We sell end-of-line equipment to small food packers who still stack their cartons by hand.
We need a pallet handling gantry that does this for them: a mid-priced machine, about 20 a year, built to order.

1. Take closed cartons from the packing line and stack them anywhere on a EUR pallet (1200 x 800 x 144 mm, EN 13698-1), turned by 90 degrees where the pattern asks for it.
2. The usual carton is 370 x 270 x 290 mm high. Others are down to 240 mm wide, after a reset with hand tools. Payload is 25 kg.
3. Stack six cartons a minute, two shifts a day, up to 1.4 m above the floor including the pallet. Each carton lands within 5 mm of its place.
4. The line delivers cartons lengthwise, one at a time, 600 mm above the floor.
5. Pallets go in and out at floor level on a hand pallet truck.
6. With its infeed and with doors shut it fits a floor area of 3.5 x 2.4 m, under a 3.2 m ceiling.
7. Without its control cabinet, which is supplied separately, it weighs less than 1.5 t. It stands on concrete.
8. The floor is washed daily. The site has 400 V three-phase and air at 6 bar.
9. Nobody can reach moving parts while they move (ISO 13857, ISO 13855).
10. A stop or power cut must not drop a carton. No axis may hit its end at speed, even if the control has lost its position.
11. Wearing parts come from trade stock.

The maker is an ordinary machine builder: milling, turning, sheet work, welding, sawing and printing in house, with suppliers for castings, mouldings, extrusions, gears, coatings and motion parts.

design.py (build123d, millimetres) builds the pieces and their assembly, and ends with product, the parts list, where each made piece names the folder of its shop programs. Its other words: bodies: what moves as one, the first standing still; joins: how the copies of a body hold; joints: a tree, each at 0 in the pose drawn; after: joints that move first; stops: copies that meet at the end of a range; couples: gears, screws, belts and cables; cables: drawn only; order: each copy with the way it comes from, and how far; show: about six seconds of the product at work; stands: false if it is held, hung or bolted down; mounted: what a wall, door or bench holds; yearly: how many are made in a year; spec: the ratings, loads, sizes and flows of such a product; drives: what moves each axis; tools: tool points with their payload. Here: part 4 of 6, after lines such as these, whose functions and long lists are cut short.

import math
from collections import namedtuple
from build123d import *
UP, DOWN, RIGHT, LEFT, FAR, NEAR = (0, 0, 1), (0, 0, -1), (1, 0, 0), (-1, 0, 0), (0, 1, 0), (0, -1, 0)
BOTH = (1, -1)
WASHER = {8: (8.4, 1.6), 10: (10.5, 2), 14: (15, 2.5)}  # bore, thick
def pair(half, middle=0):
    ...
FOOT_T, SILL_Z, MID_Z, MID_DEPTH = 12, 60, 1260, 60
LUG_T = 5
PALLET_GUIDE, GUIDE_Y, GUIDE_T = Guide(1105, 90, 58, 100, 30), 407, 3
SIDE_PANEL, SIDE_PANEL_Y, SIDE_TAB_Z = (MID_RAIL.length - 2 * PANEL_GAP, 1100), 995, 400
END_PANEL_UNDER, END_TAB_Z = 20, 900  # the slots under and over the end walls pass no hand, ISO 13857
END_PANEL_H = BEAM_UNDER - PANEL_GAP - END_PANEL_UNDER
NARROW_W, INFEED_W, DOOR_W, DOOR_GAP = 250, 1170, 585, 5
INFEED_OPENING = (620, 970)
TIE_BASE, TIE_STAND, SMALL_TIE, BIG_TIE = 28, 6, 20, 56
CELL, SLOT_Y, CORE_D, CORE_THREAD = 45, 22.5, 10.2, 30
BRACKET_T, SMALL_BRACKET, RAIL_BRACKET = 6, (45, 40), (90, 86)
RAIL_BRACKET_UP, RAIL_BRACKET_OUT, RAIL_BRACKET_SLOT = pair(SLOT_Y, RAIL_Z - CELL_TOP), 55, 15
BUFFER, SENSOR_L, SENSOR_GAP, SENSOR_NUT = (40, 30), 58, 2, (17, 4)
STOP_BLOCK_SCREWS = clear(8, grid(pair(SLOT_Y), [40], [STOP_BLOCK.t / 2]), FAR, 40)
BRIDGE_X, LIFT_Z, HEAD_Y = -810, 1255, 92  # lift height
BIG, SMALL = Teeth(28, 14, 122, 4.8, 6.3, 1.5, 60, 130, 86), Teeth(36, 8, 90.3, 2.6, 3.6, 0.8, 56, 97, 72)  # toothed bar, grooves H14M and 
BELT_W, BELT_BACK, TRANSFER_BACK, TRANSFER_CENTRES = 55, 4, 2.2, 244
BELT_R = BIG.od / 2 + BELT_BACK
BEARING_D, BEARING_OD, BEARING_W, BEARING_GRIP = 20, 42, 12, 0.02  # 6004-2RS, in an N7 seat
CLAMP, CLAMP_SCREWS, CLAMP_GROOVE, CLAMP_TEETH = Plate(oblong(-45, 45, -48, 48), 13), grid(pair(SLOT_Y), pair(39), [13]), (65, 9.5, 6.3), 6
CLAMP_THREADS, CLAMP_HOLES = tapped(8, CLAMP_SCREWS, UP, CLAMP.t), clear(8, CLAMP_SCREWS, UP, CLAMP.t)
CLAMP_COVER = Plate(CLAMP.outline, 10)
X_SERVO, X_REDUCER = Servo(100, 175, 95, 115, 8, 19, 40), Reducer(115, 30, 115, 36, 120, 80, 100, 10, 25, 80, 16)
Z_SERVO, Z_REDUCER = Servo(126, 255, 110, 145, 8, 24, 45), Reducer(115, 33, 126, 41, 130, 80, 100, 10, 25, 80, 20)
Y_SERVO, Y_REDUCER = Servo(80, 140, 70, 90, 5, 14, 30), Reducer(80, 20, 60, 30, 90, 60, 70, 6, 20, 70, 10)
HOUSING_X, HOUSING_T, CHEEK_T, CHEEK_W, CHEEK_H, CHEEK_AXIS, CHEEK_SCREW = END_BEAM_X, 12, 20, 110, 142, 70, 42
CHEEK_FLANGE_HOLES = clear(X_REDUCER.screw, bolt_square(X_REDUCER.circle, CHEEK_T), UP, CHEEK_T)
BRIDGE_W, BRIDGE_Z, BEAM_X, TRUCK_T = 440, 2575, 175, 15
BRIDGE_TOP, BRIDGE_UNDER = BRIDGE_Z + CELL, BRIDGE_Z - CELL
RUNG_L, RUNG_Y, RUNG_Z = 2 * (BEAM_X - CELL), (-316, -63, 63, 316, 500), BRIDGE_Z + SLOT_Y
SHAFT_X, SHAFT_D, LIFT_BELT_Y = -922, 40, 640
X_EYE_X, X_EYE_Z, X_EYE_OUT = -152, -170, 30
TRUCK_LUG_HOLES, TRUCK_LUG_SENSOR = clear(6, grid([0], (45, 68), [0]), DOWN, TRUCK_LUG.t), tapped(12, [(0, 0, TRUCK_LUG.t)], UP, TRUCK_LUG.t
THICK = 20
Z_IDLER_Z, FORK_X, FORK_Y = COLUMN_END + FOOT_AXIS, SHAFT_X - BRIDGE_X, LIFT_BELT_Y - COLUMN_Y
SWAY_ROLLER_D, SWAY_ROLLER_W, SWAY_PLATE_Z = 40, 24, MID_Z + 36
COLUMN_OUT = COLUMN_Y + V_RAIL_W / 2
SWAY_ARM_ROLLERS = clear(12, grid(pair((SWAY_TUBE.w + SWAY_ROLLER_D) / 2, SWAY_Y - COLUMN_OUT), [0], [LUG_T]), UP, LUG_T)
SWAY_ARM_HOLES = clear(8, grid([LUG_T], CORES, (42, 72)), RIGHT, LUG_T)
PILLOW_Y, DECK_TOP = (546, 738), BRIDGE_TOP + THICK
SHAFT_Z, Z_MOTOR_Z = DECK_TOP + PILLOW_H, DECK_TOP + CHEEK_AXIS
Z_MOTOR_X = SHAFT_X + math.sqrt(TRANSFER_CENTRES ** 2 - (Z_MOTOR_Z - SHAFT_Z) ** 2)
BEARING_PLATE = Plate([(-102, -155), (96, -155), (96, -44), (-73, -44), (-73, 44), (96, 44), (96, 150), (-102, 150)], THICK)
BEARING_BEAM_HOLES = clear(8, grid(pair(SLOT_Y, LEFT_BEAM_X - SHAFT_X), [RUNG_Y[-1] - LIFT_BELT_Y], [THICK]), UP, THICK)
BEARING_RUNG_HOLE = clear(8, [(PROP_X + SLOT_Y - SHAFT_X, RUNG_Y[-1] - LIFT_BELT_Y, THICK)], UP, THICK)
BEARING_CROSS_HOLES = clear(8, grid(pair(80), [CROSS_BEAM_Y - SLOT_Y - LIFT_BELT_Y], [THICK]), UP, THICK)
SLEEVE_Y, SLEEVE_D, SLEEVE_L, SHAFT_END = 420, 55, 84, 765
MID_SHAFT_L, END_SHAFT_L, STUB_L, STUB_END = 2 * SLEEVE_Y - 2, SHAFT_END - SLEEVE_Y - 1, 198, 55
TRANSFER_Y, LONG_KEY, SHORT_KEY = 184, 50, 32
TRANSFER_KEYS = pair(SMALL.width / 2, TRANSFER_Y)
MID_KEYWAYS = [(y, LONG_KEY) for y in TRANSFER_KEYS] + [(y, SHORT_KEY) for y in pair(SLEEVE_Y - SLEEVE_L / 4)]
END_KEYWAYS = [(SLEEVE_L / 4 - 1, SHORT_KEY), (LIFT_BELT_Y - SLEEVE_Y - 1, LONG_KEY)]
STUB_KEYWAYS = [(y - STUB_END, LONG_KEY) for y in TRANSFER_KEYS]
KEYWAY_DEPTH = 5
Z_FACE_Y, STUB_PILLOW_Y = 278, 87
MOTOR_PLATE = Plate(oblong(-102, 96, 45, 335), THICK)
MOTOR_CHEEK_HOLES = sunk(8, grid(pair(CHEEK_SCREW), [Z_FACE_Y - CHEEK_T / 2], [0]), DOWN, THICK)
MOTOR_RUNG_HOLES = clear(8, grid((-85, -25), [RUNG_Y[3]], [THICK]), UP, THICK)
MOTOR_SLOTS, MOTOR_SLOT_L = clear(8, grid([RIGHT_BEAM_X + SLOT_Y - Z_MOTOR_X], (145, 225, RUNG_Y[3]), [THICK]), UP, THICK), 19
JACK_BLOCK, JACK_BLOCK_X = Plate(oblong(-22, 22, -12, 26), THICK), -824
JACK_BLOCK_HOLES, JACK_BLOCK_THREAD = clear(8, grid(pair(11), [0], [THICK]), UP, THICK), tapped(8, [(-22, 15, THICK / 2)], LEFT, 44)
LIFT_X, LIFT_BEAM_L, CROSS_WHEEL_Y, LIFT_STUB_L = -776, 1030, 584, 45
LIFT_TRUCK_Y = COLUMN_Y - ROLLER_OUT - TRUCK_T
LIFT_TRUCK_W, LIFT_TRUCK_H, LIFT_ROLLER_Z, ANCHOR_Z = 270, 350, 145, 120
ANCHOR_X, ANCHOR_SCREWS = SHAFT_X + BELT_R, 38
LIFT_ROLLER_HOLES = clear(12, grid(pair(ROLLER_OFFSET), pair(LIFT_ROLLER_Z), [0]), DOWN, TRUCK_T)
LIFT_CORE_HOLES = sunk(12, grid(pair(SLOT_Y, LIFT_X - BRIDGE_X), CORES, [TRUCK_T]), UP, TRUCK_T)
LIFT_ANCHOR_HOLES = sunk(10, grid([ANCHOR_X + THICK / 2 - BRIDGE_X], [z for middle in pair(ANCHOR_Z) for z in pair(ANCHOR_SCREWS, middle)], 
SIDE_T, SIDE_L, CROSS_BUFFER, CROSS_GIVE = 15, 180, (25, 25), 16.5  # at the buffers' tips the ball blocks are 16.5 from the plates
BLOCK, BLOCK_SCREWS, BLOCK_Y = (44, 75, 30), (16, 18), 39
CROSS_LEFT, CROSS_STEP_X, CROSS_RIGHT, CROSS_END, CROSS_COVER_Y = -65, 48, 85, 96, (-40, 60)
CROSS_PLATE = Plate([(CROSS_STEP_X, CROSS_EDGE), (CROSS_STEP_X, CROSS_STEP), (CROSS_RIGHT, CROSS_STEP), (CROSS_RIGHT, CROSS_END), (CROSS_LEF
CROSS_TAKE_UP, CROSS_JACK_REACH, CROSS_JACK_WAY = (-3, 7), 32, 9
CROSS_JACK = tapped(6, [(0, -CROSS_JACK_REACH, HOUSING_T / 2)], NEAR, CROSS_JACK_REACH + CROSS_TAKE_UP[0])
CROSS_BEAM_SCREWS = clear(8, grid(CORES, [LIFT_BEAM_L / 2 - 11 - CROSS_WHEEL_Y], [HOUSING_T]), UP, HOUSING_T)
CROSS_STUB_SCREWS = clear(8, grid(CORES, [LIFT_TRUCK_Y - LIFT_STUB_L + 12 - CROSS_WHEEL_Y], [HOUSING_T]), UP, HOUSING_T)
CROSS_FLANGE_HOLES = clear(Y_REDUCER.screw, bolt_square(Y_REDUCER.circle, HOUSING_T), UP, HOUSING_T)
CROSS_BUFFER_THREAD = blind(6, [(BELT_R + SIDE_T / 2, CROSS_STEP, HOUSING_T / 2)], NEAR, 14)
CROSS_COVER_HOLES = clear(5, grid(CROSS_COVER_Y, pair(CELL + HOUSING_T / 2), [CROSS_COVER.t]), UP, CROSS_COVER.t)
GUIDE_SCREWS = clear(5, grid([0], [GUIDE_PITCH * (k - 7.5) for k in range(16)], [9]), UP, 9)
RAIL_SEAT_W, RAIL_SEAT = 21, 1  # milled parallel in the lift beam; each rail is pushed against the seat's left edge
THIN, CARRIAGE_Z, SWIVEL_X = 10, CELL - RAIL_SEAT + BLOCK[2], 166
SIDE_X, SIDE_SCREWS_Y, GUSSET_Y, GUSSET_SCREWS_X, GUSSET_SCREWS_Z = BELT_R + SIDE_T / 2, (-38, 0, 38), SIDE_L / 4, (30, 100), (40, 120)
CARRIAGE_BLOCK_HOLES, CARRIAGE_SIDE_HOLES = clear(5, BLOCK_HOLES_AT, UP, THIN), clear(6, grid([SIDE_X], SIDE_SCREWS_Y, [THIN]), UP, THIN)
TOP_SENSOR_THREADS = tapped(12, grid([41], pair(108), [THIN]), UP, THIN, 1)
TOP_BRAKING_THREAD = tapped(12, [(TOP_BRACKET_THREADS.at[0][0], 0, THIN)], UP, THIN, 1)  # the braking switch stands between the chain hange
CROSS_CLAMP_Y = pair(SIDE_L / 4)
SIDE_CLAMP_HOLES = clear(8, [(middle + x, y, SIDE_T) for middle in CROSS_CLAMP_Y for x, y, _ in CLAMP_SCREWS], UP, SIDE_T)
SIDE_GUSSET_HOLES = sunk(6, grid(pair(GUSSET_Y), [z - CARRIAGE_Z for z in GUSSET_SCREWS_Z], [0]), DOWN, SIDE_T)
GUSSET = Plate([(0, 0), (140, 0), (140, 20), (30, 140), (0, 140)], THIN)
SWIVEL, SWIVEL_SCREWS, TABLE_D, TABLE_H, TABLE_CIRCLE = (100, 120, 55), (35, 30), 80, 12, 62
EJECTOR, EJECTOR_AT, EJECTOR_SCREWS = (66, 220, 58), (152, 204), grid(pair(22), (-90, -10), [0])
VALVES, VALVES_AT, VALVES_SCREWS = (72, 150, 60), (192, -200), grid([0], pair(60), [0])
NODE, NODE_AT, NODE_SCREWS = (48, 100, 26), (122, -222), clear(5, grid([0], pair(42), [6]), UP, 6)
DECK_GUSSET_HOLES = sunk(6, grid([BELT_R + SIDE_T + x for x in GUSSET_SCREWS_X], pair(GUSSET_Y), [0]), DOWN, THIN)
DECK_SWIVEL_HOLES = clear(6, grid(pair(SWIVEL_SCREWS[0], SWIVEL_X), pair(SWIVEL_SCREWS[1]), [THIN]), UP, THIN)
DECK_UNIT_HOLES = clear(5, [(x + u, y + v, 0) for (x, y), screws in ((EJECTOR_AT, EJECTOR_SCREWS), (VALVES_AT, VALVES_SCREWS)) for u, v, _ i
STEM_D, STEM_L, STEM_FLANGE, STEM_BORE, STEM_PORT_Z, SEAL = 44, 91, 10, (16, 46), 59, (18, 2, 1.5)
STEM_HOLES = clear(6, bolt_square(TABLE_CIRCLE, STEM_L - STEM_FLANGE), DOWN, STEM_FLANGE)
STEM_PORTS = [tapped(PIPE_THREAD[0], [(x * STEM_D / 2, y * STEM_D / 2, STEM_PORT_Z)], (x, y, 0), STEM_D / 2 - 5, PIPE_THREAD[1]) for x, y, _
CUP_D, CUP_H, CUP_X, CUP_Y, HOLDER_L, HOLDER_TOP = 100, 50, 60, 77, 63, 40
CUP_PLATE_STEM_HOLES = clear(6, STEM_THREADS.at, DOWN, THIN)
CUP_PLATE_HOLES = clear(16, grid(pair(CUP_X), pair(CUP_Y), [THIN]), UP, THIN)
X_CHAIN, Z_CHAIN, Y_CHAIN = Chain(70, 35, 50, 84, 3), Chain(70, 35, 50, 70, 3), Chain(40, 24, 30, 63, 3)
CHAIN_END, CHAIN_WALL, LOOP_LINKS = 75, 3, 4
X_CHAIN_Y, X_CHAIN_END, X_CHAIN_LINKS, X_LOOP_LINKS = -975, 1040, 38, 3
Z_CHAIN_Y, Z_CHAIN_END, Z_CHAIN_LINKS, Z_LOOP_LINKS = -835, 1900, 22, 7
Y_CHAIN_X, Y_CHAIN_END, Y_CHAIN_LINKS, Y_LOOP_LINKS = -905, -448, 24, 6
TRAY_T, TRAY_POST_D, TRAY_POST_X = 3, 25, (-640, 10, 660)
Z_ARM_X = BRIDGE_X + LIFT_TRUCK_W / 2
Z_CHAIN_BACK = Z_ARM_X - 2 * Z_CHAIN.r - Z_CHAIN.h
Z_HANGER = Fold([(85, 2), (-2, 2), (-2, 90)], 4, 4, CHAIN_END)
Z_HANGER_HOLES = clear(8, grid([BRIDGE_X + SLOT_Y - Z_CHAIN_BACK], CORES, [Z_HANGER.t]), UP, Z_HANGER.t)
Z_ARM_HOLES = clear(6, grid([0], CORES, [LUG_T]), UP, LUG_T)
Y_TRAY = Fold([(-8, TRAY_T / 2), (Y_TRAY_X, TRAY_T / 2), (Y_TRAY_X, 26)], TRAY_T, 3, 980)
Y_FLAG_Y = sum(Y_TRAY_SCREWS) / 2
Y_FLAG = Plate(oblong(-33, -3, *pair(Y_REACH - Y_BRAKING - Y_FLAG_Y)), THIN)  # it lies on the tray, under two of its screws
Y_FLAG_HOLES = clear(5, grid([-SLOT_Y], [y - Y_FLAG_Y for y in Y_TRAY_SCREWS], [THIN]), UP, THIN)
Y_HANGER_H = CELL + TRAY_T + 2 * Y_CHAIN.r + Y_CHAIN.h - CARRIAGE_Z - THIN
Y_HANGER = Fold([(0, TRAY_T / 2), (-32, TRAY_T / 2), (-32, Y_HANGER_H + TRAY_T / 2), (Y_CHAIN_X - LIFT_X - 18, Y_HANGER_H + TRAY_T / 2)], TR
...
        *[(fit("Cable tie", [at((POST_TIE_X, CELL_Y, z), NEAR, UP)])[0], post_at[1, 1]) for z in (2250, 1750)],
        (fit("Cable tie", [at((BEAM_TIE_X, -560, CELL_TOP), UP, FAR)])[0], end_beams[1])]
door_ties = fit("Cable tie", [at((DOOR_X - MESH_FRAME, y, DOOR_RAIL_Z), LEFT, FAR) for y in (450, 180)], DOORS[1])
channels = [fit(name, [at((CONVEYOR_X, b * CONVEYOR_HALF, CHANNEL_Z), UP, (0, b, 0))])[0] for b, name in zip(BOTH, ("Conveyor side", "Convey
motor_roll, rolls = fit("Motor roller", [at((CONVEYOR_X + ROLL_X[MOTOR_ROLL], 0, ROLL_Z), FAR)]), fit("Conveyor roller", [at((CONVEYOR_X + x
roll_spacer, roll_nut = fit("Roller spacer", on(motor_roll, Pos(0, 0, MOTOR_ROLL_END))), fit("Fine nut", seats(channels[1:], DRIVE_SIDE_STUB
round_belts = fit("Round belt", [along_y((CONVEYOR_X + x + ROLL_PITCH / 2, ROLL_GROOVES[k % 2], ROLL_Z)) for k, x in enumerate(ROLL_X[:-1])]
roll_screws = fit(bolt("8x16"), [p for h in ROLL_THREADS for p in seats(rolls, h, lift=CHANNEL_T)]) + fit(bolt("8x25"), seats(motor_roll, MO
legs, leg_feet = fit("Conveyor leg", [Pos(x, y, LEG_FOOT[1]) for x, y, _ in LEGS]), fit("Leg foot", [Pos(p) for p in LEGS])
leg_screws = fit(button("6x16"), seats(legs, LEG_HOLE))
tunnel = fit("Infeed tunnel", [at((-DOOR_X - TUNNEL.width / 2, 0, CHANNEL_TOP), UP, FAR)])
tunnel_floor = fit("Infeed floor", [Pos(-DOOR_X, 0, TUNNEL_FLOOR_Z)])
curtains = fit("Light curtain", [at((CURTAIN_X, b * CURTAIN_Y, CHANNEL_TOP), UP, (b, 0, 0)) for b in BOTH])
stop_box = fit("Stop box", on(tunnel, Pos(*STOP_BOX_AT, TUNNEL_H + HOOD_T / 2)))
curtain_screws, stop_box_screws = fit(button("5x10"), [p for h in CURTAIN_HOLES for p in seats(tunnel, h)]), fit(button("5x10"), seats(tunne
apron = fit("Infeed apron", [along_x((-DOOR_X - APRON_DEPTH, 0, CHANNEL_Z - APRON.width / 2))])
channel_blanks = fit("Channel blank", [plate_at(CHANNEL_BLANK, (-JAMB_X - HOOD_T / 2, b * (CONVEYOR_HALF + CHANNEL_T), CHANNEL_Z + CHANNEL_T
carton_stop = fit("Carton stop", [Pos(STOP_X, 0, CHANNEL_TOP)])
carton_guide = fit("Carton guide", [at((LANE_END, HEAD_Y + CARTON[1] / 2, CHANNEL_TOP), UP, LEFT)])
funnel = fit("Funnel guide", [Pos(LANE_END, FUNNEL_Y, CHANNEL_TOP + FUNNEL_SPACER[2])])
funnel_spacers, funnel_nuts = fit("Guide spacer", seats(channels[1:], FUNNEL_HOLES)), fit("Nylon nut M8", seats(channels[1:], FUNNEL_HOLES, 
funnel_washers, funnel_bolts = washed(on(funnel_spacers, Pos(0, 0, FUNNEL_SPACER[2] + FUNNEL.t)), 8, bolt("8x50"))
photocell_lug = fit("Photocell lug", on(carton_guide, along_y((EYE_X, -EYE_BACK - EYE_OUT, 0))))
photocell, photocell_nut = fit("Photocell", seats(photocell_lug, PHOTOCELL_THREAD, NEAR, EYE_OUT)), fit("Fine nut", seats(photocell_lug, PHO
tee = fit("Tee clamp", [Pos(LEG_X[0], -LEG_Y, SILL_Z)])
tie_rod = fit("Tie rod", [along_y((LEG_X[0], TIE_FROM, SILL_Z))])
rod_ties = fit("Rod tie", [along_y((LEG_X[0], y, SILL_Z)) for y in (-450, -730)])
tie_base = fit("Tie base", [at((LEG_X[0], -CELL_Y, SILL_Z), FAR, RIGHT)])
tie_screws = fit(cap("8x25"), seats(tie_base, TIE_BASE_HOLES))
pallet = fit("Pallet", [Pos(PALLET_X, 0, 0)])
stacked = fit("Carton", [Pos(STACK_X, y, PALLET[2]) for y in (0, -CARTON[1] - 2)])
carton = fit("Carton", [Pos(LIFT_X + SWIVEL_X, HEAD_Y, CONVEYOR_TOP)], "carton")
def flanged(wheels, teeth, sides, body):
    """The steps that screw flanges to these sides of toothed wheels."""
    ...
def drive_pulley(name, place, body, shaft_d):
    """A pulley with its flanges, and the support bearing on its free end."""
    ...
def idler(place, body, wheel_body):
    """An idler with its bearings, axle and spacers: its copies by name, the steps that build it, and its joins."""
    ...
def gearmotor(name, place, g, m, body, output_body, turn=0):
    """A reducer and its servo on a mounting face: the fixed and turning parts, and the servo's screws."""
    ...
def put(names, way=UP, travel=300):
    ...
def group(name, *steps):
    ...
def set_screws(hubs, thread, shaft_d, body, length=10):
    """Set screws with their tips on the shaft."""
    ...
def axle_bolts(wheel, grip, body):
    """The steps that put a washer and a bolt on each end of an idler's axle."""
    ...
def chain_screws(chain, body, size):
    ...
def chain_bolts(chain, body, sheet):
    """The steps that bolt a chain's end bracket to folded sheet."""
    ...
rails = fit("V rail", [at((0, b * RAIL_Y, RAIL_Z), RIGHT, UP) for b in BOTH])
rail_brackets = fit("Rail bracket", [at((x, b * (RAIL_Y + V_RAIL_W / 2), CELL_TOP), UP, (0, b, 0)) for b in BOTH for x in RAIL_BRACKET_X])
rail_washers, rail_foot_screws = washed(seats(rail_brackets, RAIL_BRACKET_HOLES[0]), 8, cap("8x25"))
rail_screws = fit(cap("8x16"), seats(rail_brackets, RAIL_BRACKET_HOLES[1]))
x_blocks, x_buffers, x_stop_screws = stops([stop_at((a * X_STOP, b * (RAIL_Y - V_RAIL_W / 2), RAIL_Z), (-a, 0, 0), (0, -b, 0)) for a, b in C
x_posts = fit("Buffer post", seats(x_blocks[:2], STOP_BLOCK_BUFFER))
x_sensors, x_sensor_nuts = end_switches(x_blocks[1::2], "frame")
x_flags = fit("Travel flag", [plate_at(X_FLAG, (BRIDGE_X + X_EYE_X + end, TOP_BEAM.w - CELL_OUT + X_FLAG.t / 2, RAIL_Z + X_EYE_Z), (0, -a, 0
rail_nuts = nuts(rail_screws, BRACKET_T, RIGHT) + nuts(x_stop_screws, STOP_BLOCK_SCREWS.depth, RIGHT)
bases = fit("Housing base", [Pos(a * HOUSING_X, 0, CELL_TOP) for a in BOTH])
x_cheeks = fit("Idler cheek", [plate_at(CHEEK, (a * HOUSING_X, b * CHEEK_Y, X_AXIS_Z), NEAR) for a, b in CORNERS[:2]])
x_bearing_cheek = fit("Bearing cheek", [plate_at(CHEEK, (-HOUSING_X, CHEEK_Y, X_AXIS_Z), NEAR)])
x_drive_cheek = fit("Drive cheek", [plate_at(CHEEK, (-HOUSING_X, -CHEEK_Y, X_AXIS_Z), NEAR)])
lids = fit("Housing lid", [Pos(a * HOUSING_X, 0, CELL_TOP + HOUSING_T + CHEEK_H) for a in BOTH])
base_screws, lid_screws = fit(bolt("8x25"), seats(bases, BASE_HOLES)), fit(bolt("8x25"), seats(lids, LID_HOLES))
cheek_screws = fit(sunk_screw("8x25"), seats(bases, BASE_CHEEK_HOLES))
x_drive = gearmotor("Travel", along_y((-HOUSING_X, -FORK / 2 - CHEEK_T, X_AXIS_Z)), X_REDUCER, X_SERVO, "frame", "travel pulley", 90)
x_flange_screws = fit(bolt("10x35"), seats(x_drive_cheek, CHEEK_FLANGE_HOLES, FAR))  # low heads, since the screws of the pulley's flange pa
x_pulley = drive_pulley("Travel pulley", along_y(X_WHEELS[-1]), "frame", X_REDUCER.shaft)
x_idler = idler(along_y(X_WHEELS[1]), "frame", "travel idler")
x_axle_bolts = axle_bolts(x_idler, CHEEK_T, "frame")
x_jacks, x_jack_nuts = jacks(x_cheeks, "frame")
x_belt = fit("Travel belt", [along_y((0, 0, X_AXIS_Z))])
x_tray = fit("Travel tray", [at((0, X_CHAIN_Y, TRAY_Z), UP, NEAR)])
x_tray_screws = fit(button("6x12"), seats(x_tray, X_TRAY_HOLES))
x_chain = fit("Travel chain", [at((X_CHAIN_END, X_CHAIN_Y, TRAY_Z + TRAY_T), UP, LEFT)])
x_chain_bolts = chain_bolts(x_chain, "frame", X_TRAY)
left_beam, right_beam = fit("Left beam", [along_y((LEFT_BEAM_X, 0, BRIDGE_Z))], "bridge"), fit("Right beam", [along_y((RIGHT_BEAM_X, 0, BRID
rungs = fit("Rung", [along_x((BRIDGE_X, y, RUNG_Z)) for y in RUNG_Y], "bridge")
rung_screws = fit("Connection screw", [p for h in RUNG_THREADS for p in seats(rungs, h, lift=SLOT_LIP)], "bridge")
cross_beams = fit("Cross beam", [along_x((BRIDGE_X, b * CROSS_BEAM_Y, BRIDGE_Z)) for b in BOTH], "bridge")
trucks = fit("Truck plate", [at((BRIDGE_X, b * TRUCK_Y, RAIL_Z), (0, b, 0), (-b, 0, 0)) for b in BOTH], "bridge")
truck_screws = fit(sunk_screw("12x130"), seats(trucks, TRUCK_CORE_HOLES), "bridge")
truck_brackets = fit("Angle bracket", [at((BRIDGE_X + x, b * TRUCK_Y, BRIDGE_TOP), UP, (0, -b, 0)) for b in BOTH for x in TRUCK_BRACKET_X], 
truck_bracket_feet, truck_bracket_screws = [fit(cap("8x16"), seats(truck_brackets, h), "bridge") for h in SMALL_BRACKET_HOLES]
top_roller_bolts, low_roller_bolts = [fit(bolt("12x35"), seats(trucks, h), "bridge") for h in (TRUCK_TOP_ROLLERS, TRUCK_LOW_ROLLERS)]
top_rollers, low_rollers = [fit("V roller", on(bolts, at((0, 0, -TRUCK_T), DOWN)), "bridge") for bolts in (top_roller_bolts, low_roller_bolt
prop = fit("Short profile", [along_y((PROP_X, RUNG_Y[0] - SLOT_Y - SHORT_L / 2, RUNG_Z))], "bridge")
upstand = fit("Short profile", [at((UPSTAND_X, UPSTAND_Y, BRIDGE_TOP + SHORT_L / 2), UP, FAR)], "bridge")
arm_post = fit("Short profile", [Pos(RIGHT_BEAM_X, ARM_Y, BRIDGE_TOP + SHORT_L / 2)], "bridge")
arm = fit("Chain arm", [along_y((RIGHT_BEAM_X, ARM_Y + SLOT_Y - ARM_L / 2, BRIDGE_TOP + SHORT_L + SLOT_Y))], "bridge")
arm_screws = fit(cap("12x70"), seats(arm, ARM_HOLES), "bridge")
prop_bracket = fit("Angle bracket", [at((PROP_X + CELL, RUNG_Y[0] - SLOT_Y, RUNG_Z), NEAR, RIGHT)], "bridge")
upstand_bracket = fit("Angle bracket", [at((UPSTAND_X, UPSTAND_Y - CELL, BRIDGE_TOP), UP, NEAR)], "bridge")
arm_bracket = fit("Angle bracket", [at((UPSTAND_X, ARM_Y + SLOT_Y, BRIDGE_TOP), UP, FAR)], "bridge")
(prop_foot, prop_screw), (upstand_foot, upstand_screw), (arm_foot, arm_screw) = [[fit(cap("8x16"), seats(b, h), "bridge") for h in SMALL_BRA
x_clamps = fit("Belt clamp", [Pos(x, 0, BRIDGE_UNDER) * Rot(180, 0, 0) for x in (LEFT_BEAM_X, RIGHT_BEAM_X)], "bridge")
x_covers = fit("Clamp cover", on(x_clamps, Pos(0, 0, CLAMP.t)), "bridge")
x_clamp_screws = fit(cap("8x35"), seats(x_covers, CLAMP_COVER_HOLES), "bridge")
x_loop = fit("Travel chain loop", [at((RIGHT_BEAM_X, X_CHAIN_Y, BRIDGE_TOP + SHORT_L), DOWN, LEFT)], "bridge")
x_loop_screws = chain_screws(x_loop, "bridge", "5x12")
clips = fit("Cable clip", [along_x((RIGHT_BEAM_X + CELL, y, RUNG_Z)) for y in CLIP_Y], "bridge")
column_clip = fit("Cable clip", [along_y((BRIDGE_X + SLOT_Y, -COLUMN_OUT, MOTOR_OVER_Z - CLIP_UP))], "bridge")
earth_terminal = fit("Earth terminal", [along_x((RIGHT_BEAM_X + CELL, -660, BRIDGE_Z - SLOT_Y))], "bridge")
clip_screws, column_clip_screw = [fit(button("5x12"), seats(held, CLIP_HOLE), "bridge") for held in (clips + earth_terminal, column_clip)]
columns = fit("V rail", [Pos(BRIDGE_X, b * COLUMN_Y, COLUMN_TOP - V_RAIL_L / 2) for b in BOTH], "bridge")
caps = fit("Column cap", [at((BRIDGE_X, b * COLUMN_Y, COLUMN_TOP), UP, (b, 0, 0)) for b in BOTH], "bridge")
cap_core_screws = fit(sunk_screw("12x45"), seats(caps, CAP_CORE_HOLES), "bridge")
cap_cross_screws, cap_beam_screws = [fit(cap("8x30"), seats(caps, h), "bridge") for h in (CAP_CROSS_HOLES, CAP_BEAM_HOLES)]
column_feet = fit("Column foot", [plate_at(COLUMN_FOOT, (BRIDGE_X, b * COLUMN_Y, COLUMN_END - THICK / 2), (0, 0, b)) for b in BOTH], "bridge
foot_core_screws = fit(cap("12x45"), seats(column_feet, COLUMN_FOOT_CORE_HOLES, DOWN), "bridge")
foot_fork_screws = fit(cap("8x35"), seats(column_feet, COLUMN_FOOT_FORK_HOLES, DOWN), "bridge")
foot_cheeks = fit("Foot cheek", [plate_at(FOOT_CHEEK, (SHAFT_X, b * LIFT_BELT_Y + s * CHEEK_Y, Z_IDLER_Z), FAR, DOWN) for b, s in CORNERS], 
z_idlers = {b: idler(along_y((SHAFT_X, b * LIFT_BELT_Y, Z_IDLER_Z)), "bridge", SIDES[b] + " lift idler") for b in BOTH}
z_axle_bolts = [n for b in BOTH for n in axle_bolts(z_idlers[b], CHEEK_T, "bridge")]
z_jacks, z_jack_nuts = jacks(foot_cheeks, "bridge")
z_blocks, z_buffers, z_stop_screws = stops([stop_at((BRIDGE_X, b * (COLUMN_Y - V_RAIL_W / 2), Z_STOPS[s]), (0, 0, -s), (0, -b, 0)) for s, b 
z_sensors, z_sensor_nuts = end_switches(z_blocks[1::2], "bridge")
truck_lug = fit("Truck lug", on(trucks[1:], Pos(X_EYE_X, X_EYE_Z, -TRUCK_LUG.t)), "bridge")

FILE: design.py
truck_lug_screws = fit(cap("6x20"), seats(truck_lug, TRUCK_LUG_HOLES), "bridge")
x_braking, x_braking_nut = fit("Photocell", seats(truck_lug, TRUCK_LUG_SENSOR, lift=X_EYE_OUT), "bridge"), fit("Fine nut", seats(truck_lug, TRUCK_LUG_SENSOR), "bridge")
sway_arm = fit("Sway arm", [at((BRIDGE_X, COLUMN_OUT, SWAY_PLATE_Z), UP, FAR)], "bridge")
sway_arm_screws, sway_bolts = fit(cap("8x16"), seats(sway_arm, SWAY_ARM_HOLES), "bridge"), fit(bolt("12x25"), seats(sway_arm, SWAY_ARM_ROLLERS), "bridge")
sway_rollers = fit("Sway roller", on(sway_bolts, at((0, 0, -LUG_T), DOWN)), "bridge")
z_hanger = fit("Lift chain hanger", [at((Z_CHAIN_BACK, -COLUMN_OUT, Z_CHAIN_END), NEAR, RIGHT)], "bridge")
z_hanger_screws = fit(button("8x16"), seats(z_hanger, Z_HANGER_HOLES), "bridge")
z_chain = fit("Lift chain", [at((Z_CHAIN_BACK, Z_CHAIN_Y, Z_CHAIN_END), RIGHT, DOWN)], "bridge")
z_chain_bolts = chain_bolts(z_chain, "bridge", Z_HANGER)
slot_cover = fit("Slot cover", [at((BRIDGE_X - SLOT_Y, -COLUMN_OUT, SLOT_COVER_Z), UP, LEFT)], "bridge")
BRIDGE_NODE_Z = 2130
bridge_node = fit("IO node", [along_y((BRIDGE_X + SLOT_Y, -COLUMN_OUT, BRIDGE_NODE_Z))], "bridge")
bridge_node_screws = fit(cap("5x16"), seats(bridge_node, NODE_SCREWS), "bridge")

# ---- Lift drive
bearing_plates = fit("Bearing plate", [plate_at(BEARING_PLATE, (SHAFT_X, b * LIFT_BELT_Y, DECK_TOP - THICK / 2), (0, 0, b)) for b in BOTH], "bridge")
deck_beam_screws, deck_rung_screws, deck_cross_screws = [fit(cap("8x30"), seats(bearing_plates, h, UP), "bridge") for h in (BEARING_BEAM_HOLES, BEARING_RUNG_HOLE, BEARING_CROSS_HOLES)]
motor_plate = fit("Motor plate", [Pos(Z_MOTOR_X, 0, BRIDGE_TOP)], "bridge")
motor_rung_screws = fit(cap("8x30"), seats(motor_plate, MOTOR_RUNG_HOLES), "bridge")
motor_washers, motor_beam_screws = washed(seats(motor_plate, MOTOR_SLOTS), 8, cap("8x30"), "bridge")
z_cheek = fit("Drive cheek", [at((Z_MOTOR_X, Z_FACE_Y - CHEEK_T, Z_MOTOR_Z), FAR, LEFT)], "bridge")
z_cheek_screws = fit(sunk_screw("8x35"), seats(motor_plate, MOTOR_CHEEK_HOLES), "bridge")
jack_blocks = fit("Jack block", [Pos(JACK_BLOCK_X, y, BRIDGE_TOP) for y in RUNG_Y[2:4]], "bridge")
jack_block_screws = fit(cap("8x30"), seats(jack_blocks, JACK_BLOCK_HOLES), "bridge")

motor_jacks = fit(bolt("8x80"), seats(jack_blocks, JACK_BLOCK_THREAD, lift=80 - (Z_MOTOR_X + MOTOR_PLATE.outline[0][0] - JACK_BLOCK_X - JACK_BLOCK.outline[0][0])), "bridge")
motor_jack_nuts = fit("Lock nut M8", seats(jack_blocks, JACK_BLOCK_THREAD), "bridge")
z_drive = gearmotor("Lift", at((Z_MOTOR_X, Z_FACE_Y, Z_MOTOR_Z), FAR, LEFT), Z_REDUCER, Z_SERVO, "bridge", "drive stub", 180)
z_flange_screws = fit(cap("10x35"), seats(z_cheek, CHEEK_FLANGE_HOLES, NEAR), "bridge")
stub = fit("Drive stub", [at((Z_MOTOR_X, STUB_END, Z_MOTOR_Z), FAR, LEFT)], "drive stub")
riser = fit("Riser", [Pos(Z_MOTOR_X, STUB_PILLOW_Y, DECK_TOP)], "bridge")
mid_shaft = fit("Middle shaft", [at((SHAFT_X, 0, SHAFT_Z), FAR, UP)], "cross shaft")
end_shafts = fit("End shaft", [at((SHAFT_X, b * (SLEEVE_Y + 1), SHAFT_Z), (0, b, 0), UP) for b in BOTH], "cross shaft")
sleeves = fit("Coupling sleeve", [at((SHAFT_X, b * SLEEVE_Y, SHAFT_Z), FAR, UP) for b in BOTH], "cross shaft")
lift_pulleys = fit("Lift pulley", [at((SHAFT_X, b * LIFT_BELT_Y, SHAFT_Z), (0, -b, 0), UP) for b in BOTH], "cross shaft")
shaft_pulleys = fit("Transfer pulley", [at((SHAFT_X, y, SHAFT_Z), (0, s, 0), UP) for s, y in zip(BOTH, TRANSFER_KEYS)], "cross shaft")
stub_pulleys = fit("Transfer pulley", [at((Z_MOTOR_X, y, Z_MOTOR_Z), (0, s, 0), RIGHT) for s, y in zip(BOTH, TRANSFER_KEYS)], "drive stub")
shaft_wheels, stub_wheels = [[group(f"{body} pulley {k + 1}", put([wheel]), *flanged([wheel], SMALL, [1], body)) for k, wheel in enumerate(wheels)]
                             for wheels, body in ((shaft_pulleys, "cross shaft"), (stub_pulleys, "drive stub"))]


def keys(shafts, keyways, body, side=1):
    return [fit(f"Key 12x{length}", [place * at((side * (SHAFT_D / 2 - KEYWAY_DEPTH), 0, z), (side, 0, 0), UP)], body)[0] for place in on(shafts) for z, length in keyways]


mid_keys, end_keys, stub_keys = keys(mid_shaft, MID_KEYWAYS, "cross shaft"), keys(end_shafts, END_KEYWAYS, "cross shaft"), keys(stub, STUB_KEYWAYS, "drive stub", -1)
PILLOWS = [at((SHAFT_X, b * y, SHAFT_Z), (0, b * s, 0), (-b * s, 0, 0)) for b in BOTH for y, s in zip(PILLOW_Y, BOTH)] + [along_y((Z_MOTOR_X, STUB_PILLOW_Y, Z_MOTOR_Z))]
pillows = fit("Pillow block", PILLOWS, "bridge")
pillow_rings = fit("Pillow block ring", PILLOWS[:4], "cross shaft") + fit("Pillow block ring", PILLOWS[4:], "drive stub")
pillow_washers = fit("Washer M14", seats(pillows, PILLOW_HOLES), "bridge")
pillow_bolts = fit(bolt("14x40"), on(pillow_washers[:8], Pos(0, 0, WASHER[14][1])), "bridge") + fit(bolt("14x60"), on(pillow_washers[8:], Pos(0, 0, WASHER[14][1])), "bridge")
shaft_set_screws = (set_screws(lift_pulleys, hub_thread(BIG), SHAFT_D, "cross shaft") + set_screws(shaft_pulleys, hub_thread(SMALL), SHAFT_D, "cross shaft")
                    + set_screws(pillow_rings[:4], PILLOW_SET_SCREW, SHAFT_D, "cross shaft", 8))
stub_set_screws = set_screws(stub_pulleys, hub_thread(SMALL), SHAFT_D, "drive stub") + set_screws(pillow_rings[4:], PILLOW_SET_SCREW, SHAFT_D, "drive stub", 8)
transfer_belts = fit("Transfer belt", [at(((SHAFT_X + Z_MOTOR_X) / 2, y, (SHAFT_Z + Z_MOTOR_Z) / 2), NEAR, (Z_MOTOR_X - SHAFT_X, 0, Z_MOTOR_Z - SHAFT_Z)) for y in TRANSFER_KEYS], "bridge")
z_belts = fit("Lift belt", [at((SHAFT_X, b * LIFT_BELT_Y, (SHAFT_Z + Z_IDLER_Z) / 2), NEAR, UP) for b in BOTH], "bridge")
beam_nuts = (nuts(x_clamp_screws, CLAMP.t + CLAMP_COVER.t, FAR, "bridge") + nuts(cap_beam_screws + deck_beam_screws + motor_washers, THICK, FAR, "bridge")
             + nuts(upstand_foot + arm_foot, BRACKET_T, FAR, "bridge") + nuts(clip_screws, CLIP_HOLE.depth, FAR, "bridge", 5))
cross_beam_nuts = nuts(truck_bracket_feet, BRACKET_T, RIGHT, "bridge") + nuts(cap_cross_screws + deck_cross_screws, THICK, RIGHT, "bridge")
rung_nuts = nuts(deck_rung_screws[:1] + motor_rung_screws + jack_block_screws, THICK, RIGHT, "bridge") + nuts(prop_foot, BRACKET_T, RIGHT, "bridge")
prop_nuts = nuts(deck_rung_screws[1:], THICK, FAR, "bridge") + nuts(prop_screw, BRACKET_T, FAR, "bridge")
post_nuts, arm_nuts = nuts(upstand_screw + arm_screw, BRACKET_T, UP, "bridge"), nuts(x_loop_screws, CHAIN_WALL, FAR, "bridge", 5)
column_nuts = (nuts(z_stop_screws, STOP_BLOCK_SCREWS.depth, UP, "bridge") + nuts(sway_arm_screws, LUG_T, UP, "bridge") + nuts(z_hanger_screws, Z_HANGER.t, UP, "bridge")
               + nuts(bridge_node_screws, NODE_SCREWS.depth, UP, "bridge", 5) + nuts(column_clip_screw, CLIP_HOLE.depth, UP, "bridge", 5))

# ---- Lift beam and cross drive
LIFT = Pos(LIFT_X, 0, LIFT_Z)
lift_beam = fit("Lift beam", [along_y((LIFT_X, 0, LIFT_Z))], "lift")
lift_stubs = fit("Lift stub", [at((LIFT_X, b * (LIFT_TRUCK_Y - LIFT_STUB_L / 2), LIFT_Z), (0, b, 0), RIGHT) for b in BOTH], "lift")
lift_trucks = [fit(name, [at((BRIDGE_X, b * LIFT_TRUCK_Y, LIFT_Z), (0, b, 0), RIGHT)], "lift")[0] for b, name in zip(BOTH, ("Far lift truck", "Near lift truck"))]
lift_core_screws = fit(sunk_screw("12x40"), seats(lift_trucks, LIFT_CORE_HOLES), "lift")
lift_roller_bolts = fit(bolt("12x35"), seats(lift_trucks, LIFT_ROLLER_HOLES), "lift")
lift_rollers = fit("V roller", on(lift_roller_bolts, at((0, 0, -TRUCK_T), DOWN)), "lift")
anchors = fit("Belt anchor", [at((ANCHOR_X, b * LIFT_BELT_Y, LIFT_Z + s * ANCHOR_Z), RIGHT, (0, 0, -b)) for s, b in CORNERS], "lift")  # one for each end of each belt
anchor_screws = fit(sunk_screw("10x35"), seats(lift_trucks, LIFT_ANCHOR_HOLES), "lift")
z_clamps = fit("Belt clamp", on(anchors, Pos(0, 0, -CLAMP.t)), "lift")
z_clamp_screws = fit(cap("8x30"), seats(z_clamps, CLAMP_HOLES, LEFT), "lift")
CROSS_PLATES = {(b, s): plate_at(CROSS_PLATE, (LIFT_X, b * CROSS_WHEEL_Y, LIFT_Z + s * (CELL + HOUSING_T / 2)), (0, 0, b)) for b, s in CORNERS}
y_drive_plate = fit("Cross drive plate", [CROSS_PLATES[-1, 1]], "lift")
far_top, far_under = fit("Cross idler plate", [CROSS_PLATES[1, s] for s in BOTH], "lift")
near_under, = fit("Cross bearing plate", [CROSS_PLATES[-1, -1]], "lift")
y_tops, y_unders = [far_top] + y_drive_plate, [far_under, near_under]
(y_top_beam_screws, y_under_beam_screws), (y_top_stub_screws, y_under_stub_screws) = [[fit(cap("8x25"), seats(plates, h, head), "lift") for plates, head in ((y_tops, UP), (y_unders, DOWN))] for h in (CROSS_BEAM_SCREWS, CROSS_STUB_SCREWS)]
y_buffers = fit("Small buffer", seats(y_tops + y_unders, CROSS_BUFFER_THREAD), "lift")
y_covers = fit("Cross cover", [at((LIFT_X + CROSS_RIGHT, b * CROSS_WHEEL_Y, LIFT_Z), RIGHT, (0, b, 0)) for b in BOTH], "lift")
y_cover_screws = fit(button("5x10"), seats(y_covers, CROSS_COVER_HOLES), "lift")
Y_WHEELS = {b: (LIFT_X, b * CROSS_WHEEL_Y, LIFT_Z) for b in BOTH}
y_drive = gearmotor("Cross", Pos(Y_WHEELS[-1]) * Pos(0, 0, CELL + HOUSING_T), Y_REDUCER, Y_SERVO, "lift", "cross pulley", -90)
y_flange_screws = fit(cap("6x20"), seats(y_drive_plate, CROSS_FLANGE_HOLES, DOWN), "lift")
y_pulley = drive_pulley("Cross pulley", Pos(Y_WHEELS[-1]), "lift", Y_REDUCER.shaft)
y_idler = idler(Pos(Y_WHEELS[1]), "lift", "cross idler")
y_axle_bolts = axle_bolts(y_idler, HOUSING_T, "lift")
y_jacks = fit("Set screw M6x40", seats([far_top, far_under], CROSS_JACK, lift=40 + 5 - CROSS_JACK_REACH), "lift")
y_belt = fit("Cross belt", [LIFT * Rot(0, 0, 90)], "lift")
y_rails = fit("Guide rail", [at((LIFT_X + SLOT_Y, 0, LIFT_Z + s * (CELL - RAIL_SEAT)), (0, 0, s), RIGHT) for s in BOTH], "lift")
y_rail_screws = fit(cap("5x20"), seats(y_rails, GUIDE_SCREWS), "lift")
y_tray = fit("Cross tray", [LIFT * Pos(0, 0, CELL)], "lift")
y_flags = fit("Cross flag", [LIFT * Pos(0, y, CELL + TRAY_T) for y in pair(Y_FLAG_Y)], "lift")
y_tray_screws = fit(cap("5x20"), seats(y_flags, Y_FLAG_HOLES), "lift")
y_chain = fit("Cross chain", [at((Y_CHAIN_X, Y_CHAIN_END, LIFT_Z + CELL + TRAY_T), UP, FAR)], "lift")
y_chain_bolts = chain_bolts(y_chain, "lift", Y_TRAY)
z_arm = fit("Lift chain arm", [at((Z_ARM_X, -LIFT_TRUCK_Y - TRUCK_T / 2, LIFT_Z), RIGHT, NEAR)], "lift")
z_arm_screws = fit(cap("6x16"), seats(z_arm, Z_ARM_HOLES), "lift")
z_loop = fit("Lift chain loop", [at((Z_ARM_X, Z_CHAIN_Y, LIFT_Z), LEFT, DOWN)], "lift")
z_loop_screws = chain_screws(z_loop, "lift", "5x8")
lift_beam_nuts = nuts(y_top_beam_screws + y_under_beam_screws, HOUSING_T, FAR, "lift") + nuts(y_rail_screws, GUIDE_SCREWS.depth - RAIL_SEAT, FAR, "lift", 5) + nuts(y_tray_screws, TRAY_T + Y_FLAG.t, FAR, "lift", 5)
stub_nuts = nuts(y_top_stub_screws + y_under_stub_screws, HOUSING_T, FAR, "lift")

# ---- Carriage and head
CARRIAGE = LIFT * Pos(0, HEAD_Y, 0)
blocks = fit("Guide block", [Pos(0, y, 0) * rail for rail in on(y_rails) for y in pair(BLOCK_Y, HEAD_Y)], "carriage")
carriage_top, deck = fit("Carriage top", [CARRIAGE * Pos(0, 0, CARRIAGE_Z)], "carriage"), fit("Carriage deck", [CARRIAGE * Pos(0, 0, -CARRIAGE_Z - THIN)], "carriage")
carriage_side = fit("Carriage side", [CARRIAGE * along_x((BELT_R, 0, 0))], "carriage")
gussets = fit("Gusset", [CARRIAGE * plate_at(GUSSET, (BELT_R + SIDE_T, y, -CARRIAGE_Z), NEAR) for y in pair(GUSSET_Y)], "carriage")
top_block_screws, deck_block_screws = [fit(cap("5x16"), seats(plate, CARRIAGE_BLOCK_HOLES, head), "carriage") for plate, head in ((carriage_top, UP), (deck, DOWN))]
top_side_screws, deck_side_screws = [fit(cap("6x20"), seats(plate, CARRIAGE_SIDE_HOLES, head), "carriage") for plate, head in ((carriage_top, UP), (deck, DOWN))]
gusset_screws = fit(sunk_screw("6x20"), seats(deck, DECK_GUSSET_HOLES), "carriage") + fit(sunk_screw("6x25"), seats(carriage_side, SIDE_GUSSET_HOLES), "carriage")
y_clamps = fit("Cross clamp", [place for y in CROSS_CLAMP_Y for place in on(carriage_side, Pos(y, 0, -CLAMP.t))], "carriage")  # one for each end of the belt
y_clamp_screws = fit(cap("8x30"), seats(carriage_side, SIDE_CLAMP_HOLES), "carriage")
y_sensors = fit("Limit switch", seats(carriage_top, TOP_SENSOR_THREADS, DOWN, CARRIAGE_Z - CELL - HOUSING_T - SENSOR_GAP), "carriage")
y_sensor_nuts = fit("Fine nut", seats(carriage_top, TOP_SENSOR_THREADS), "carriage")
y_hanger = fit("Cross chain hanger", on(carriage_top, Pos(0, 0, THIN)), "carriage")
y_hanger_screws = fit(cap("5x12"), seats(y_hanger, Y_HANGER_HOLES), "carriage")
y_braking = fit("Limit switch", seats(carriage_top, TOP_BRAKING_THREAD, DOWN, CARRIAGE_Z - CELL - TRAY_T - Y_FLAG.t - SENSOR_GAP), "carriage")
y_braking_nut = fit("Fine nut", seats(y_hanger, Y_HANGER_SWITCH_HOLE), "carriage")
y_loop = fit("Cross chain loop", on(y_hanger, at((Y_CHAIN_X - LIFT_X, 0, Y_HANGER_H), DOWN, FAR)), "carriage")
y_loop_bolts = chain_bolts(y_loop, "carriage", Y_HANGER)
ejector, valves, head_node = [fit(name, on(deck, Pos(*xy, THIN)), "carriage") for name, xy in (("Ejector", EJECTOR_AT), ("Valve terminal", VALVES_AT), ("IO node", NODE_AT))]
unit_screws, head_node_screws = fit(cap("5x16"), seats(deck, DECK_UNIT_HOLES), "carriage"), fit(cap("5x16"), seats(head_node, NODE_SCREWS), "carriage")
swivel_body, table = fit("Swivel body", on(deck, Pos(SWIVEL_X, 0, 0)), "carriage"), fit("Swivel table", on(deck, Pos(SWIVEL_X, 0, 0)), "head")
swivel_screws = fit(cap("6x20"), seats(deck, DECK_SWIVEL_HOLES), "carriage")
stem = fit("Stem", on(table, Pos(0, 0, -SWIVEL[2] - TABLE_H - STEM_L)), "head")
seal = fit("O-ring", on(stem, Pos(0, 0, STEM_L - SEAL[2] / 2)), "head")
stem_screws = fit(cap("6x20"), seats(stem, STEM_HOLES), "head")
fittings = fit("Push fitting", [p for port in STEM_PORTS for p in seats(stem, port)], "head")
cup_plate = fit("Cup plate", on(stem, Pos(0, 0, -THIN)), "head")
cup_plate_screws = fit(cap("6x20"), seats(cup_plate, CUP_PLATE_STEM_HOLES), "head")
holders = fit("Cup holder", [Pos(0, 0, -THIN) * Pos(p.position) for p in seats(cup_plate, CUP_PLATE_HOLES)], "head")
holder_nuts = fit("Lock nut M16", seats(cup_plate, CUP_PLATE_HOLES), "head")
cups = fit("Suction cup", on(holders, Pos(0, 0, -HOLDER_L)), "head")

def copies(name, shape):
    return [place * shape for place in PLACES[name]]


def standard(name):
    return copies(name, make_standard(iso_name(name)))


ISO = {"Cap screw": "ISO4762", "Button screw": "ISO7380", "Countersunk screw": "ISO10642", "Bolt": "ISO4017", "Set screw": "ISO4026", "Lock nut": "ISO4035", "Nylon nut": "ISO7040", "Washer": "ISO7089"}


def iso_name(name):
    kind, _, size = name.rpartition(" M")
    return f"{ISO[kind]} M{size}" if kind in ISO else None


if __name__ == "__main__":
    assembly = Compound(children=[
        *copies("Foot plate", make_foot_plate()),  # Foot plate
        *copies("Corner post", make_corner_post()),  # Corner post
        *copies("Jamb", make_jamb()),  # Jamb
        *copies("Far sill", make_far_sill()),  # Far sill
        *copies("Near sill", make_near_sill()),  # Near sill
        *copies("Mid post", make_mid_post()),  # Mid post
        *copies("Mid rail", make_mid_rail()),  # Mid rail
        *copies("End beam", make_end_beam()),  # End beam
        *copies("Top beam", make_top_beam()),  # Top beam
        *copies("Knee brace", make_knee_brace()),  # Knee brace
        *copies("Bar flange", make_bar_flange()),  # Bar flange
        *copies("Stop bar", make_stop_bar()),  # Stop bar
        *copies("Guide stay", make_guide_stay()),  # Guide stay
        *copies("Far pallet guide", make_far_pallet_guide()),  # Far pallet guide
        *copies("Near pallet guide", make_near_pallet_guide()),  # Near pallet guide
        *copies("Foot anchor", make_floor_anchor(16, FOOT_T)),  # Foot anchor
        *copies("Guide anchor", make_floor_anchor(12, GUIDE_T)),  # Guide anchor
        *copies("Sway pad", make_sway_pad()),  # Sway pad
        *copies("Sway web", make_sway_web()),  # Sway web
        *copies("Sway tube", make_sway_tube()),  # Sway tube
        *copies("Tray post", make_tray_post()),  # Tray post
        *copies("Chain sheet", make_chain_sheet()),  # Chain sheet
        *copies("Lock plate", make_lock_plate()),  # Lock plate
        *copies("Door stop", make_door_stop()),  # Door stop
        *copies("Blank strip", make_blank_strip()),  # Blank strip
        *copies("Tube plug", make_tube_plug()),  # Tube plug
        *copies("End sheet", make_end_sheet()),  # End sheet
        *copies("Rivet nut M8", make_rivet_nut(8)),  # Rivet nut M8
        *copies("Rivet nut M6", make_rivet_nut(6)),  # Rivet nut M6
        *copies("Earth stud", make_earth_stud()),  # Earth stud
        *copies("Side panel", make_mesh_panel(*SIDE_PANEL, screws=SIDE_TAB_Z)),  # Side panel
        *copies("Upper panel", make_upper_panel()),  # Upper panel
        *copies("Service panel", make_service_panel()),  # Service panel
        *copies("Narrow panel", make_mesh_panel(NARROW_W, END_PANEL_H, 2, END_TAB_Z)),  # Narrow panel
        *copies("Infeed panel", make_mesh_panel(INFEED_W, END_PANEL_H, 2, END_TAB_Z, INFEED_OPENING)),  # Infeed panel
        *copies("Panel tab", make_panel_tab()),  # Panel tab
        *copies("Door", make_mesh_panel(DOOR_W, END_PANEL_H, 2, handle=True)),  # Door
        *copies("Hinge pin", make_hinge_half(True)),  # Hinge pin
        *copies("Hinge socket", make_hinge_half(False)),  # Hinge socket
        *copies("Lock armature", make_lock_armature()),  # Lock armature
        *copies("Door lock", make_door_lock()),  # Door lock
        *copies("One-way screw M6x16", make_one_way_screw(16)),  # One-way screw M6x16
        *copies("One-way screw M6x35", make_one_way_screw(35)),  # One-way screw M6x35
        *copies("Shoot bolt case", make_shoot_bolt_case()),  # Shoot bolt case
        *copies("Shoot bolt", make_shoot_bolt()),  # Shoot bolt
        *copies("Floor keeper", make_floor_keeper()),  # Floor keeper
        *copies("Connector box", make_connector_box()),  # Connector box
        *copies("Air unit", make_air_unit()),  # Air unit
        *copies("Stop button", make_stop_button()),  # Stop button
        *copies("Stop button nut", make_button_nut()),  # Stop button nut
        *copies("Cable entry", make_cable_entry()),  # Cable entry
        *copies("Cable entry nut", make_cable_entry_nut()),  # Cable entry nut
        *copies("Bundle tie", make_tie_mount(BIG_TIE)),  # Bundle tie
        *copies("Cable tie", make_tie_mount(SMALL_TIE)),  # Cable tie
        *copies("Rod tie", make_rod_tie()),  # Rod tie
        *copies("Conveyor side", make_conveyor_side()),  # Conveyor side
        *copies("Conveyor drive side", make_conveyor_drive_side()),  # Conveyor drive side
        *copies("Motor roller", make_motor_roller()),  # Motor roller
        *copies("Conveyor roller", make_conveyor_roller()),  # Conveyor roller
        *copies("Roller spacer", make_spacer(*ROLL_SPACER)),  # Roller spacer
        *copies("Fine nut", make_fine_nut()),  # Fine nut
        *copies("Round belt", make_round_belt()),  # Round belt
        *copies("Conveyor leg", make_conveyor_leg()),  # Conveyor leg
        *copies("Leg foot", make_leg_foot()),  # Leg foot
        *copies("Infeed tunnel", make_infeed_tunnel()),  # Infeed tunnel
        *copies("Infeed floor", make_infeed_floor()),  # Infeed floor
        *copies("Light curtain", make_light_curtain()),  # Light curtain
        *copies("Stop box", make_stop_box()),  # Stop box
        *copies("Infeed apron", make_infeed_apron()),  # Infeed apron
        *copies("Channel blank", make_channel_blank()),  # Channel blank
        *copies("Carton stop", make_carton_stop()),  # Carton stop
        *copies("Carton guide", make_carton_guide()),  # Carton guide
        *copies("Photocell lug", make_photocell_lug()),  # Photocell lug
        *copies("Funnel guide", make_funnel_guide()),  # Funnel guide
        *copies("Guide spacer", make_spacer(*FUNNEL_SPACER)),  # Guide spacer
        *copies("Photocell", make_sensor()),  # Photocell
        *copies("Tee clamp", make_tee_clamp()),  # Tee clamp
        *copies("Tie rod", make_tie_rod()),  # Tie rod
        *copies("Tie base", make_tie_base()),  # Tie base
        *copies("Pallet", make_pallet()),  # Pallet
        *copies("Carton", make_carton()),  # Carton
        *copies("V rail", make_v_rail()),  # V rail
        *copies("Rail bracket", make_bracket(RAIL_BRACKET, RAIL_BRACKET_HOLES, RAIL_BRACKET_SLOT)),  # Rail bracket
        *copies("Stop block", make_stop_block()),  # Stop block
        *copies("Buffer", make_buffer(BUFFER, 8)),  # Buffer
        *copies("Buffer post", make_buffer_post()),  # Buffer post
        *copies("Travel flag", make_travel_flag()),  # Travel flag
        *copies("Slot nut M8", make_slot_nut(8)),  # Slot nut M8
        *copies("Housing base", make_housing_base()),  # Housing base
        *copies("Idler cheek", make_idler_cheek()),  # Idler cheek
        *copies("Drive cheek", make_drive_cheek()),  # Drive cheek
        *copies("Bearing cheek", make_bearing_cheek()),  # Bearing cheek
        *copies("Housing lid", make_housing_lid()),  # Housing lid
        *copies("Travel reducer nose", make_reducer_nose(X_REDUCER)),  # Travel reducer nose
        *copies("Travel reducer ring", make_reducer_ring(X_REDUCER)),  # Travel reducer ring
        *copies("Travel reducer adapter", make_reducer_adapter(X_REDUCER, X_SERVO)),  # Travel reducer adapter
        *copies("Travel reducer output", make_reducer_output(X_REDUCER)),  # Travel reducer output
        *copies("Travel reducer sun", make_reducer_input(X_REDUCER, X_SERVO)),  # Travel reducer sun
        *copies("Travel servo", make_servo_case(X_SERVO)),  # Travel servo
        *copies("Travel rotor", make_servo_rotor(X_SERVO)),  # Travel rotor
        *copies("Travel pulley", make_travel_pulley()),  # Travel pulley
        *copies("Wheel flange", make_wheel_flange()),  # Wheel flange
        *copies("Support outer ring", make_support_ring(outer=True)),  # Support outer ring
        *copies("Support inner ring", make_support_ring(outer=False)),  # Support inner ring
        *copies("Idler", make_idler()),  # Idler
        *copies("Idler axle", make_idler_axle()),  # Idler axle
        *copies("Bearing outer ring", make_bearing_ring(27.6, BEARING_OD)),  # Bearing outer ring
        *copies("Bearing inner ring", make_bearing_ring(BEARING_D, 27)),  # Bearing inner ring
        *copies("Idler spacer", make_idler_spacer()),  # Idler spacer
        *copies("Travel belt", make_belt(2 * HOUSING_X, BIG.od, BELT_BACK)),  # Travel belt
        *copies("Travel tray", make_travel_tray()),  # Travel tray
        *copies("Travel chain", make_chain(X_CHAIN, X_CHAIN_LINKS)),  # Travel chain
        *copies("Left beam", make_left_beam()),  # Left beam
        *copies("Right beam", make_right_beam()),  # Right beam
        *copies("Rung", make_rung()),  # Rung
        *copies("Connection screw", make_connection_screw()),  # Connection screw
        *copies("Cross beam", make_cross_beam()),  # Cross beam
        *copies("Truck plate", make_truck_plate()),  # Truck plate
        *copies("Truck lug", make_truck_lug()),  # Truck lug
        *copies("Angle bracket", make_bracket(SMALL_BRACKET, SMALL_BRACKET_HOLES)),  # Angle bracket
        *copies("V roller", make_v_roller()),  # V roller
        *copies("Short profile", make_short_profile()),  # Short profile
        *copies("Chain arm", make_chain_arm()),  # Chain arm
        *copies("Belt clamp", make_belt_clamp()),  # Belt clamp
        *copies("Clamp cover", make_clamp_cover()),  # Clamp cover
        *copies("Travel chain loop", make_chain(X_CHAIN, X_LOOP_LINKS, True)),  # Travel chain loop
        *copies("Cable clip", make_cable_clip()),  # Cable clip
        *copies("Earth terminal", make_earth_terminal()),  # Earth terminal
        *copies("Column cap", make_column_cap()),  # Column cap
        *copies("Column foot", make_column_foot()),  # Column foot
        *copies("Foot cheek", make_foot_cheek()),  # Foot cheek
        *copies("Sway arm", make_sway_arm()),  # Sway arm
        *copies("Sway roller", make_sway_roller()),  # Sway roller
        *copies("Lift chain hanger", make_lift_chain_hanger()),  # Lift chain hanger
        *copies("Lift chain", make_chain(Z_CHAIN, Z_CHAIN_LINKS)),  # Lift chain
        *copies("Slot cover", make_slot_cover()),  # Slot cover
        *copies("IO node", make_io_node()),  # IO node
        *copies("Bearing plate", make_bearing_plate()),  # Bearing plate
        *copies("Motor plate", make_motor_plate()),  # Motor plate
        *copies("Jack block", make_jack_block()),  # Jack block
        *copies("Lift reducer nose", make_reducer_nose(Z_REDUCER)),  # Lift reducer nose
        *copies("Lift reducer ring", make_reducer_ring(Z_REDUCER)),  # Lift reducer ring
        *copies("Lift reducer adapter", make_reducer_adapter(Z_REDUCER, Z_SERVO)),  # Lift reducer adapter
        *copies("Lift reducer output", make_reducer_output(Z_REDUCER)),  # Lift reducer output
        *copies("Lift reducer sun", make_reducer_input(Z_REDUCER, Z_SERVO)),  # Lift reducer sun
        *copies("Lift servo", make_servo_case(Z_SERVO)),  # Lift servo
        *copies("Lift rotor", make_servo_rotor(Z_SERVO)),  # Lift rotor
        *copies("Drive stub", make_drive_stub()),  # Drive stub
        *copies("Riser", make_riser()),  # Riser
        *copies("Middle shaft", make_middle_shaft()),  # Middle shaft
        *copies("End shaft", make_end_shaft()),  # End shaft
        *copies("Coupling sleeve", make_coupling_sleeve()),  # Coupling sleeve
        *copies("Lift pulley", make_lift_pulley()),  # Lift pulley
        *copies("Transfer pulley", make_transfer_pulley()),  # Transfer pulley
        *copies("Transfer flange", make_transfer_flange()),  # Transfer flange
        *copies("Key 12x50", make_key(LONG_KEY)),  # Key 12x50
        *copies("Key 12x32", make_key(SHORT_KEY)),  # Key 12x32
        *copies("Pillow block", make_pillow_housing()),  # Pillow block
        *copies("Pillow block ring", make_pillow_ring()),  # Pillow block ring
        *copies("Transfer belt", make_belt(TRANSFER_CENTRES, SMALL.od, TRANSFER_BACK)),  # Transfer belt
        *copies("Lift belt", make_belt(SHAFT_Z - Z_IDLER_Z, BIG.od, BELT_BACK)),  # Lift belt
        *copies("Slot nut M5", make_slot_nut(5)),  # Slot nut M5
        *copies("Lift beam", make_lift_beam()),  # Lift beam
        *copies("Lift stub", make_lift_stub()),  # Lift stub
        *copies("Far lift truck", make_far_lift_truck()),  # Far lift truck
        *copies("Near lift truck", make_near_lift_truck()),  # Near lift truck
        *copies("Belt anchor", make_belt_anchor()),  # Belt anchor
        *copies("Cross drive plate", make_cross_drive_plate()),  # Cross drive plate
        *copies("Cross bearing plate", make_cross_bearing_plate()),  # Cross bearing plate
        *copies("Cross idler plate", make_cross_idler_plate()),  # Cross idler plate
        *copies("Small buffer", make_buffer(CROSS_BUFFER, 6)),  # Small buffer
        *copies("Cross cover", make_cross_cover()),  # Cross cover
        *copies("Cross reducer nose", make_reducer_nose(Y_REDUCER)),  # Cross reducer nose
        *copies("Cross reducer ring", make_reducer_ring(Y_REDUCER)),  # Cross reducer ring
        *copies("Cross reducer adapter", make_reducer_adapter(Y_REDUCER, Y_SERVO)),  # Cross reducer adapter
        *copies("Cross reducer output", make_reducer_output(Y_REDUCER)),  # Cross reducer output
        *copies("Cross reducer sun", make_reducer_input(Y_REDUCER, Y_SERVO)),  # Cross reducer sun
        *copies("Cross servo", make_servo_case(Y_SERVO)),  # Cross servo
        *copies("Cross rotor", make_servo_rotor(Y_SERVO)),  # Cross rotor
        *copies("Cross pulley", make_cross_pulley()),  # Cross pulley
        *copies("Cross belt", make_belt(2 * CROSS_WHEEL_Y, BIG.od, BELT_BACK)),  # Cross belt
        *copies("Guide rail", make_guide_rail()),  # Guide rail
        *copies("Cross tray", make_cross_tray()),  # Cross tray
        *copies("Cross flag", make_cross_flag()),  # Cross flag
        *copies("Cross chain", make_chain(Y_CHAIN, Y_CHAIN_LINKS)),  # Cross chain
        *copies("Lift chain arm", make_lift_chain_arm()),  # Lift chain arm
        *copies("Lift chain loop", make_chain(Z_CHAIN, Z_LOOP_LINKS, True)),  # Lift chain loop
        *copies("Guide block", make_guide_block()),  # Guide block
        *copies("Carriage top", make_carriage_top()),  # Carriage top
        *copies("Carriage deck", make_carriage_deck()),  # Carriage deck
        *copies("Carriage side", make_carriage_side()),  # Carriage side
        *copies("Gusset", make_gusset()),  # Gusset
        *copies("Cross clamp", make_cross_clamp()),  # Cross clamp
        *copies("Limit switch", make_sensor()),  # Limit switch
        *copies("Cross chain hanger", make_cross_chain_hanger()),  # Cross chain hanger
        *copies("Cross chain loop", make_chain(Y_CHAIN, Y_LOOP_LINKS, True)),  # Cross chain loop
        *copies("Ejector", make_ejector()),  # Ejector
        *copies("Valve terminal", make_valve_terminal()),  # Valve terminal
        *copies("Swivel body", make_swivel_body()),  # Swivel body
        *copies("Swivel table", make_swivel_table()),  # Swivel table
        *copies("Stem", make_stem()),  # Stem
        *copies("O-ring", make_o_ring()),  # O-ring
        *copies("Push fitting", make_push_fitting()),  # Push fitting
        *copies("Cup plate", make_cup_plate()),  # Cup plate
        *copies("Cup holder", make_cup_holder()),  # Cup holder
        *copies("Suction cup", make_suction_cup()),  # Suction cup
        *standard("Bolt M8x16"),  # Bolt M8x16
        *standard("Bolt M8x25"),  # Bolt M8x25
        *standard("Bolt M8x50"),  # Bolt M8x50
        *standard("Bolt M8x60"),  # Bolt M8x60
        *standard("Bolt M8x80"),  # Bolt M8x80
        *standard("Bolt M10x25"),  # Bolt M10x25
        *standard("Bolt M10x35"),  # Bolt M10x35
        *standard("Bolt M12x25"),  # Bolt M12x25
        *standard("Bolt M12x35"),  # Bolt M12x35
        *standard("Bolt M14x40"),  # Bolt M14x40
        *standard("Bolt M14x60"),  # Bolt M14x60
        *standard("Button screw M5x8"),  # Button screw M5x8
        *standard("Button screw M5x10"),  # Button screw M5x10
        *standard("Button screw M5x12"),  # Button screw M5x12
        *standard("Button screw M5x16"),  # Button screw M5x16
        *standard("Button screw M6x10"),  # Button screw M6x10
        *standard("Button screw M6x12"),  # Button screw M6x12
        *standard("Button screw M6x16"),  # Button screw M6x16
        *standard("Button screw M6x30"),  # Button screw M6x30
        *standard("Button screw M8x16"),  # Button screw M8x16
        *standard("Cap screw M5x12"),  # Cap screw M5x12
        *standard("Cap screw M5x16"),  # Cap screw M5x16
        *standard("Cap screw M5x20"),  # Cap screw M5x20
        *standard("Cap screw M6x16"),  # Cap screw M6x16
        *standard("Cap screw M6x20"),  # Cap screw M6x20
        *standard("Cap screw M8x16"),  # Cap screw M8x16
        *standard("Cap screw M8x25"),  # Cap screw M8x25
        *standard("Cap screw M8x30"),  # Cap screw M8x30
        *standard("Cap screw M8x35"),  # Cap screw M8x35
        *standard("Cap screw M8x50"),  # Cap screw M8x50
        *standard("Cap screw M10x35"),  # Cap screw M10x35
        *standard("Cap screw M12x45"),  # Cap screw M12x45
        *standard("Cap screw M12x70"),  # Cap screw M12x70
        *standard("Countersunk screw M6x20"),  # Countersunk screw M6x20
        *standard("Countersunk screw M6x25"),  # Countersunk screw M6x25
        *standard("Countersunk screw M8x25"),  # Countersunk screw M8x25
        *standard("Countersunk screw M8x35"),  # Countersunk screw M8x35
        *standard("Countersunk screw M10x35"),  # Countersunk screw M10x35
        *standard("Countersunk screw M12x40"),  # Countersunk screw M12x40
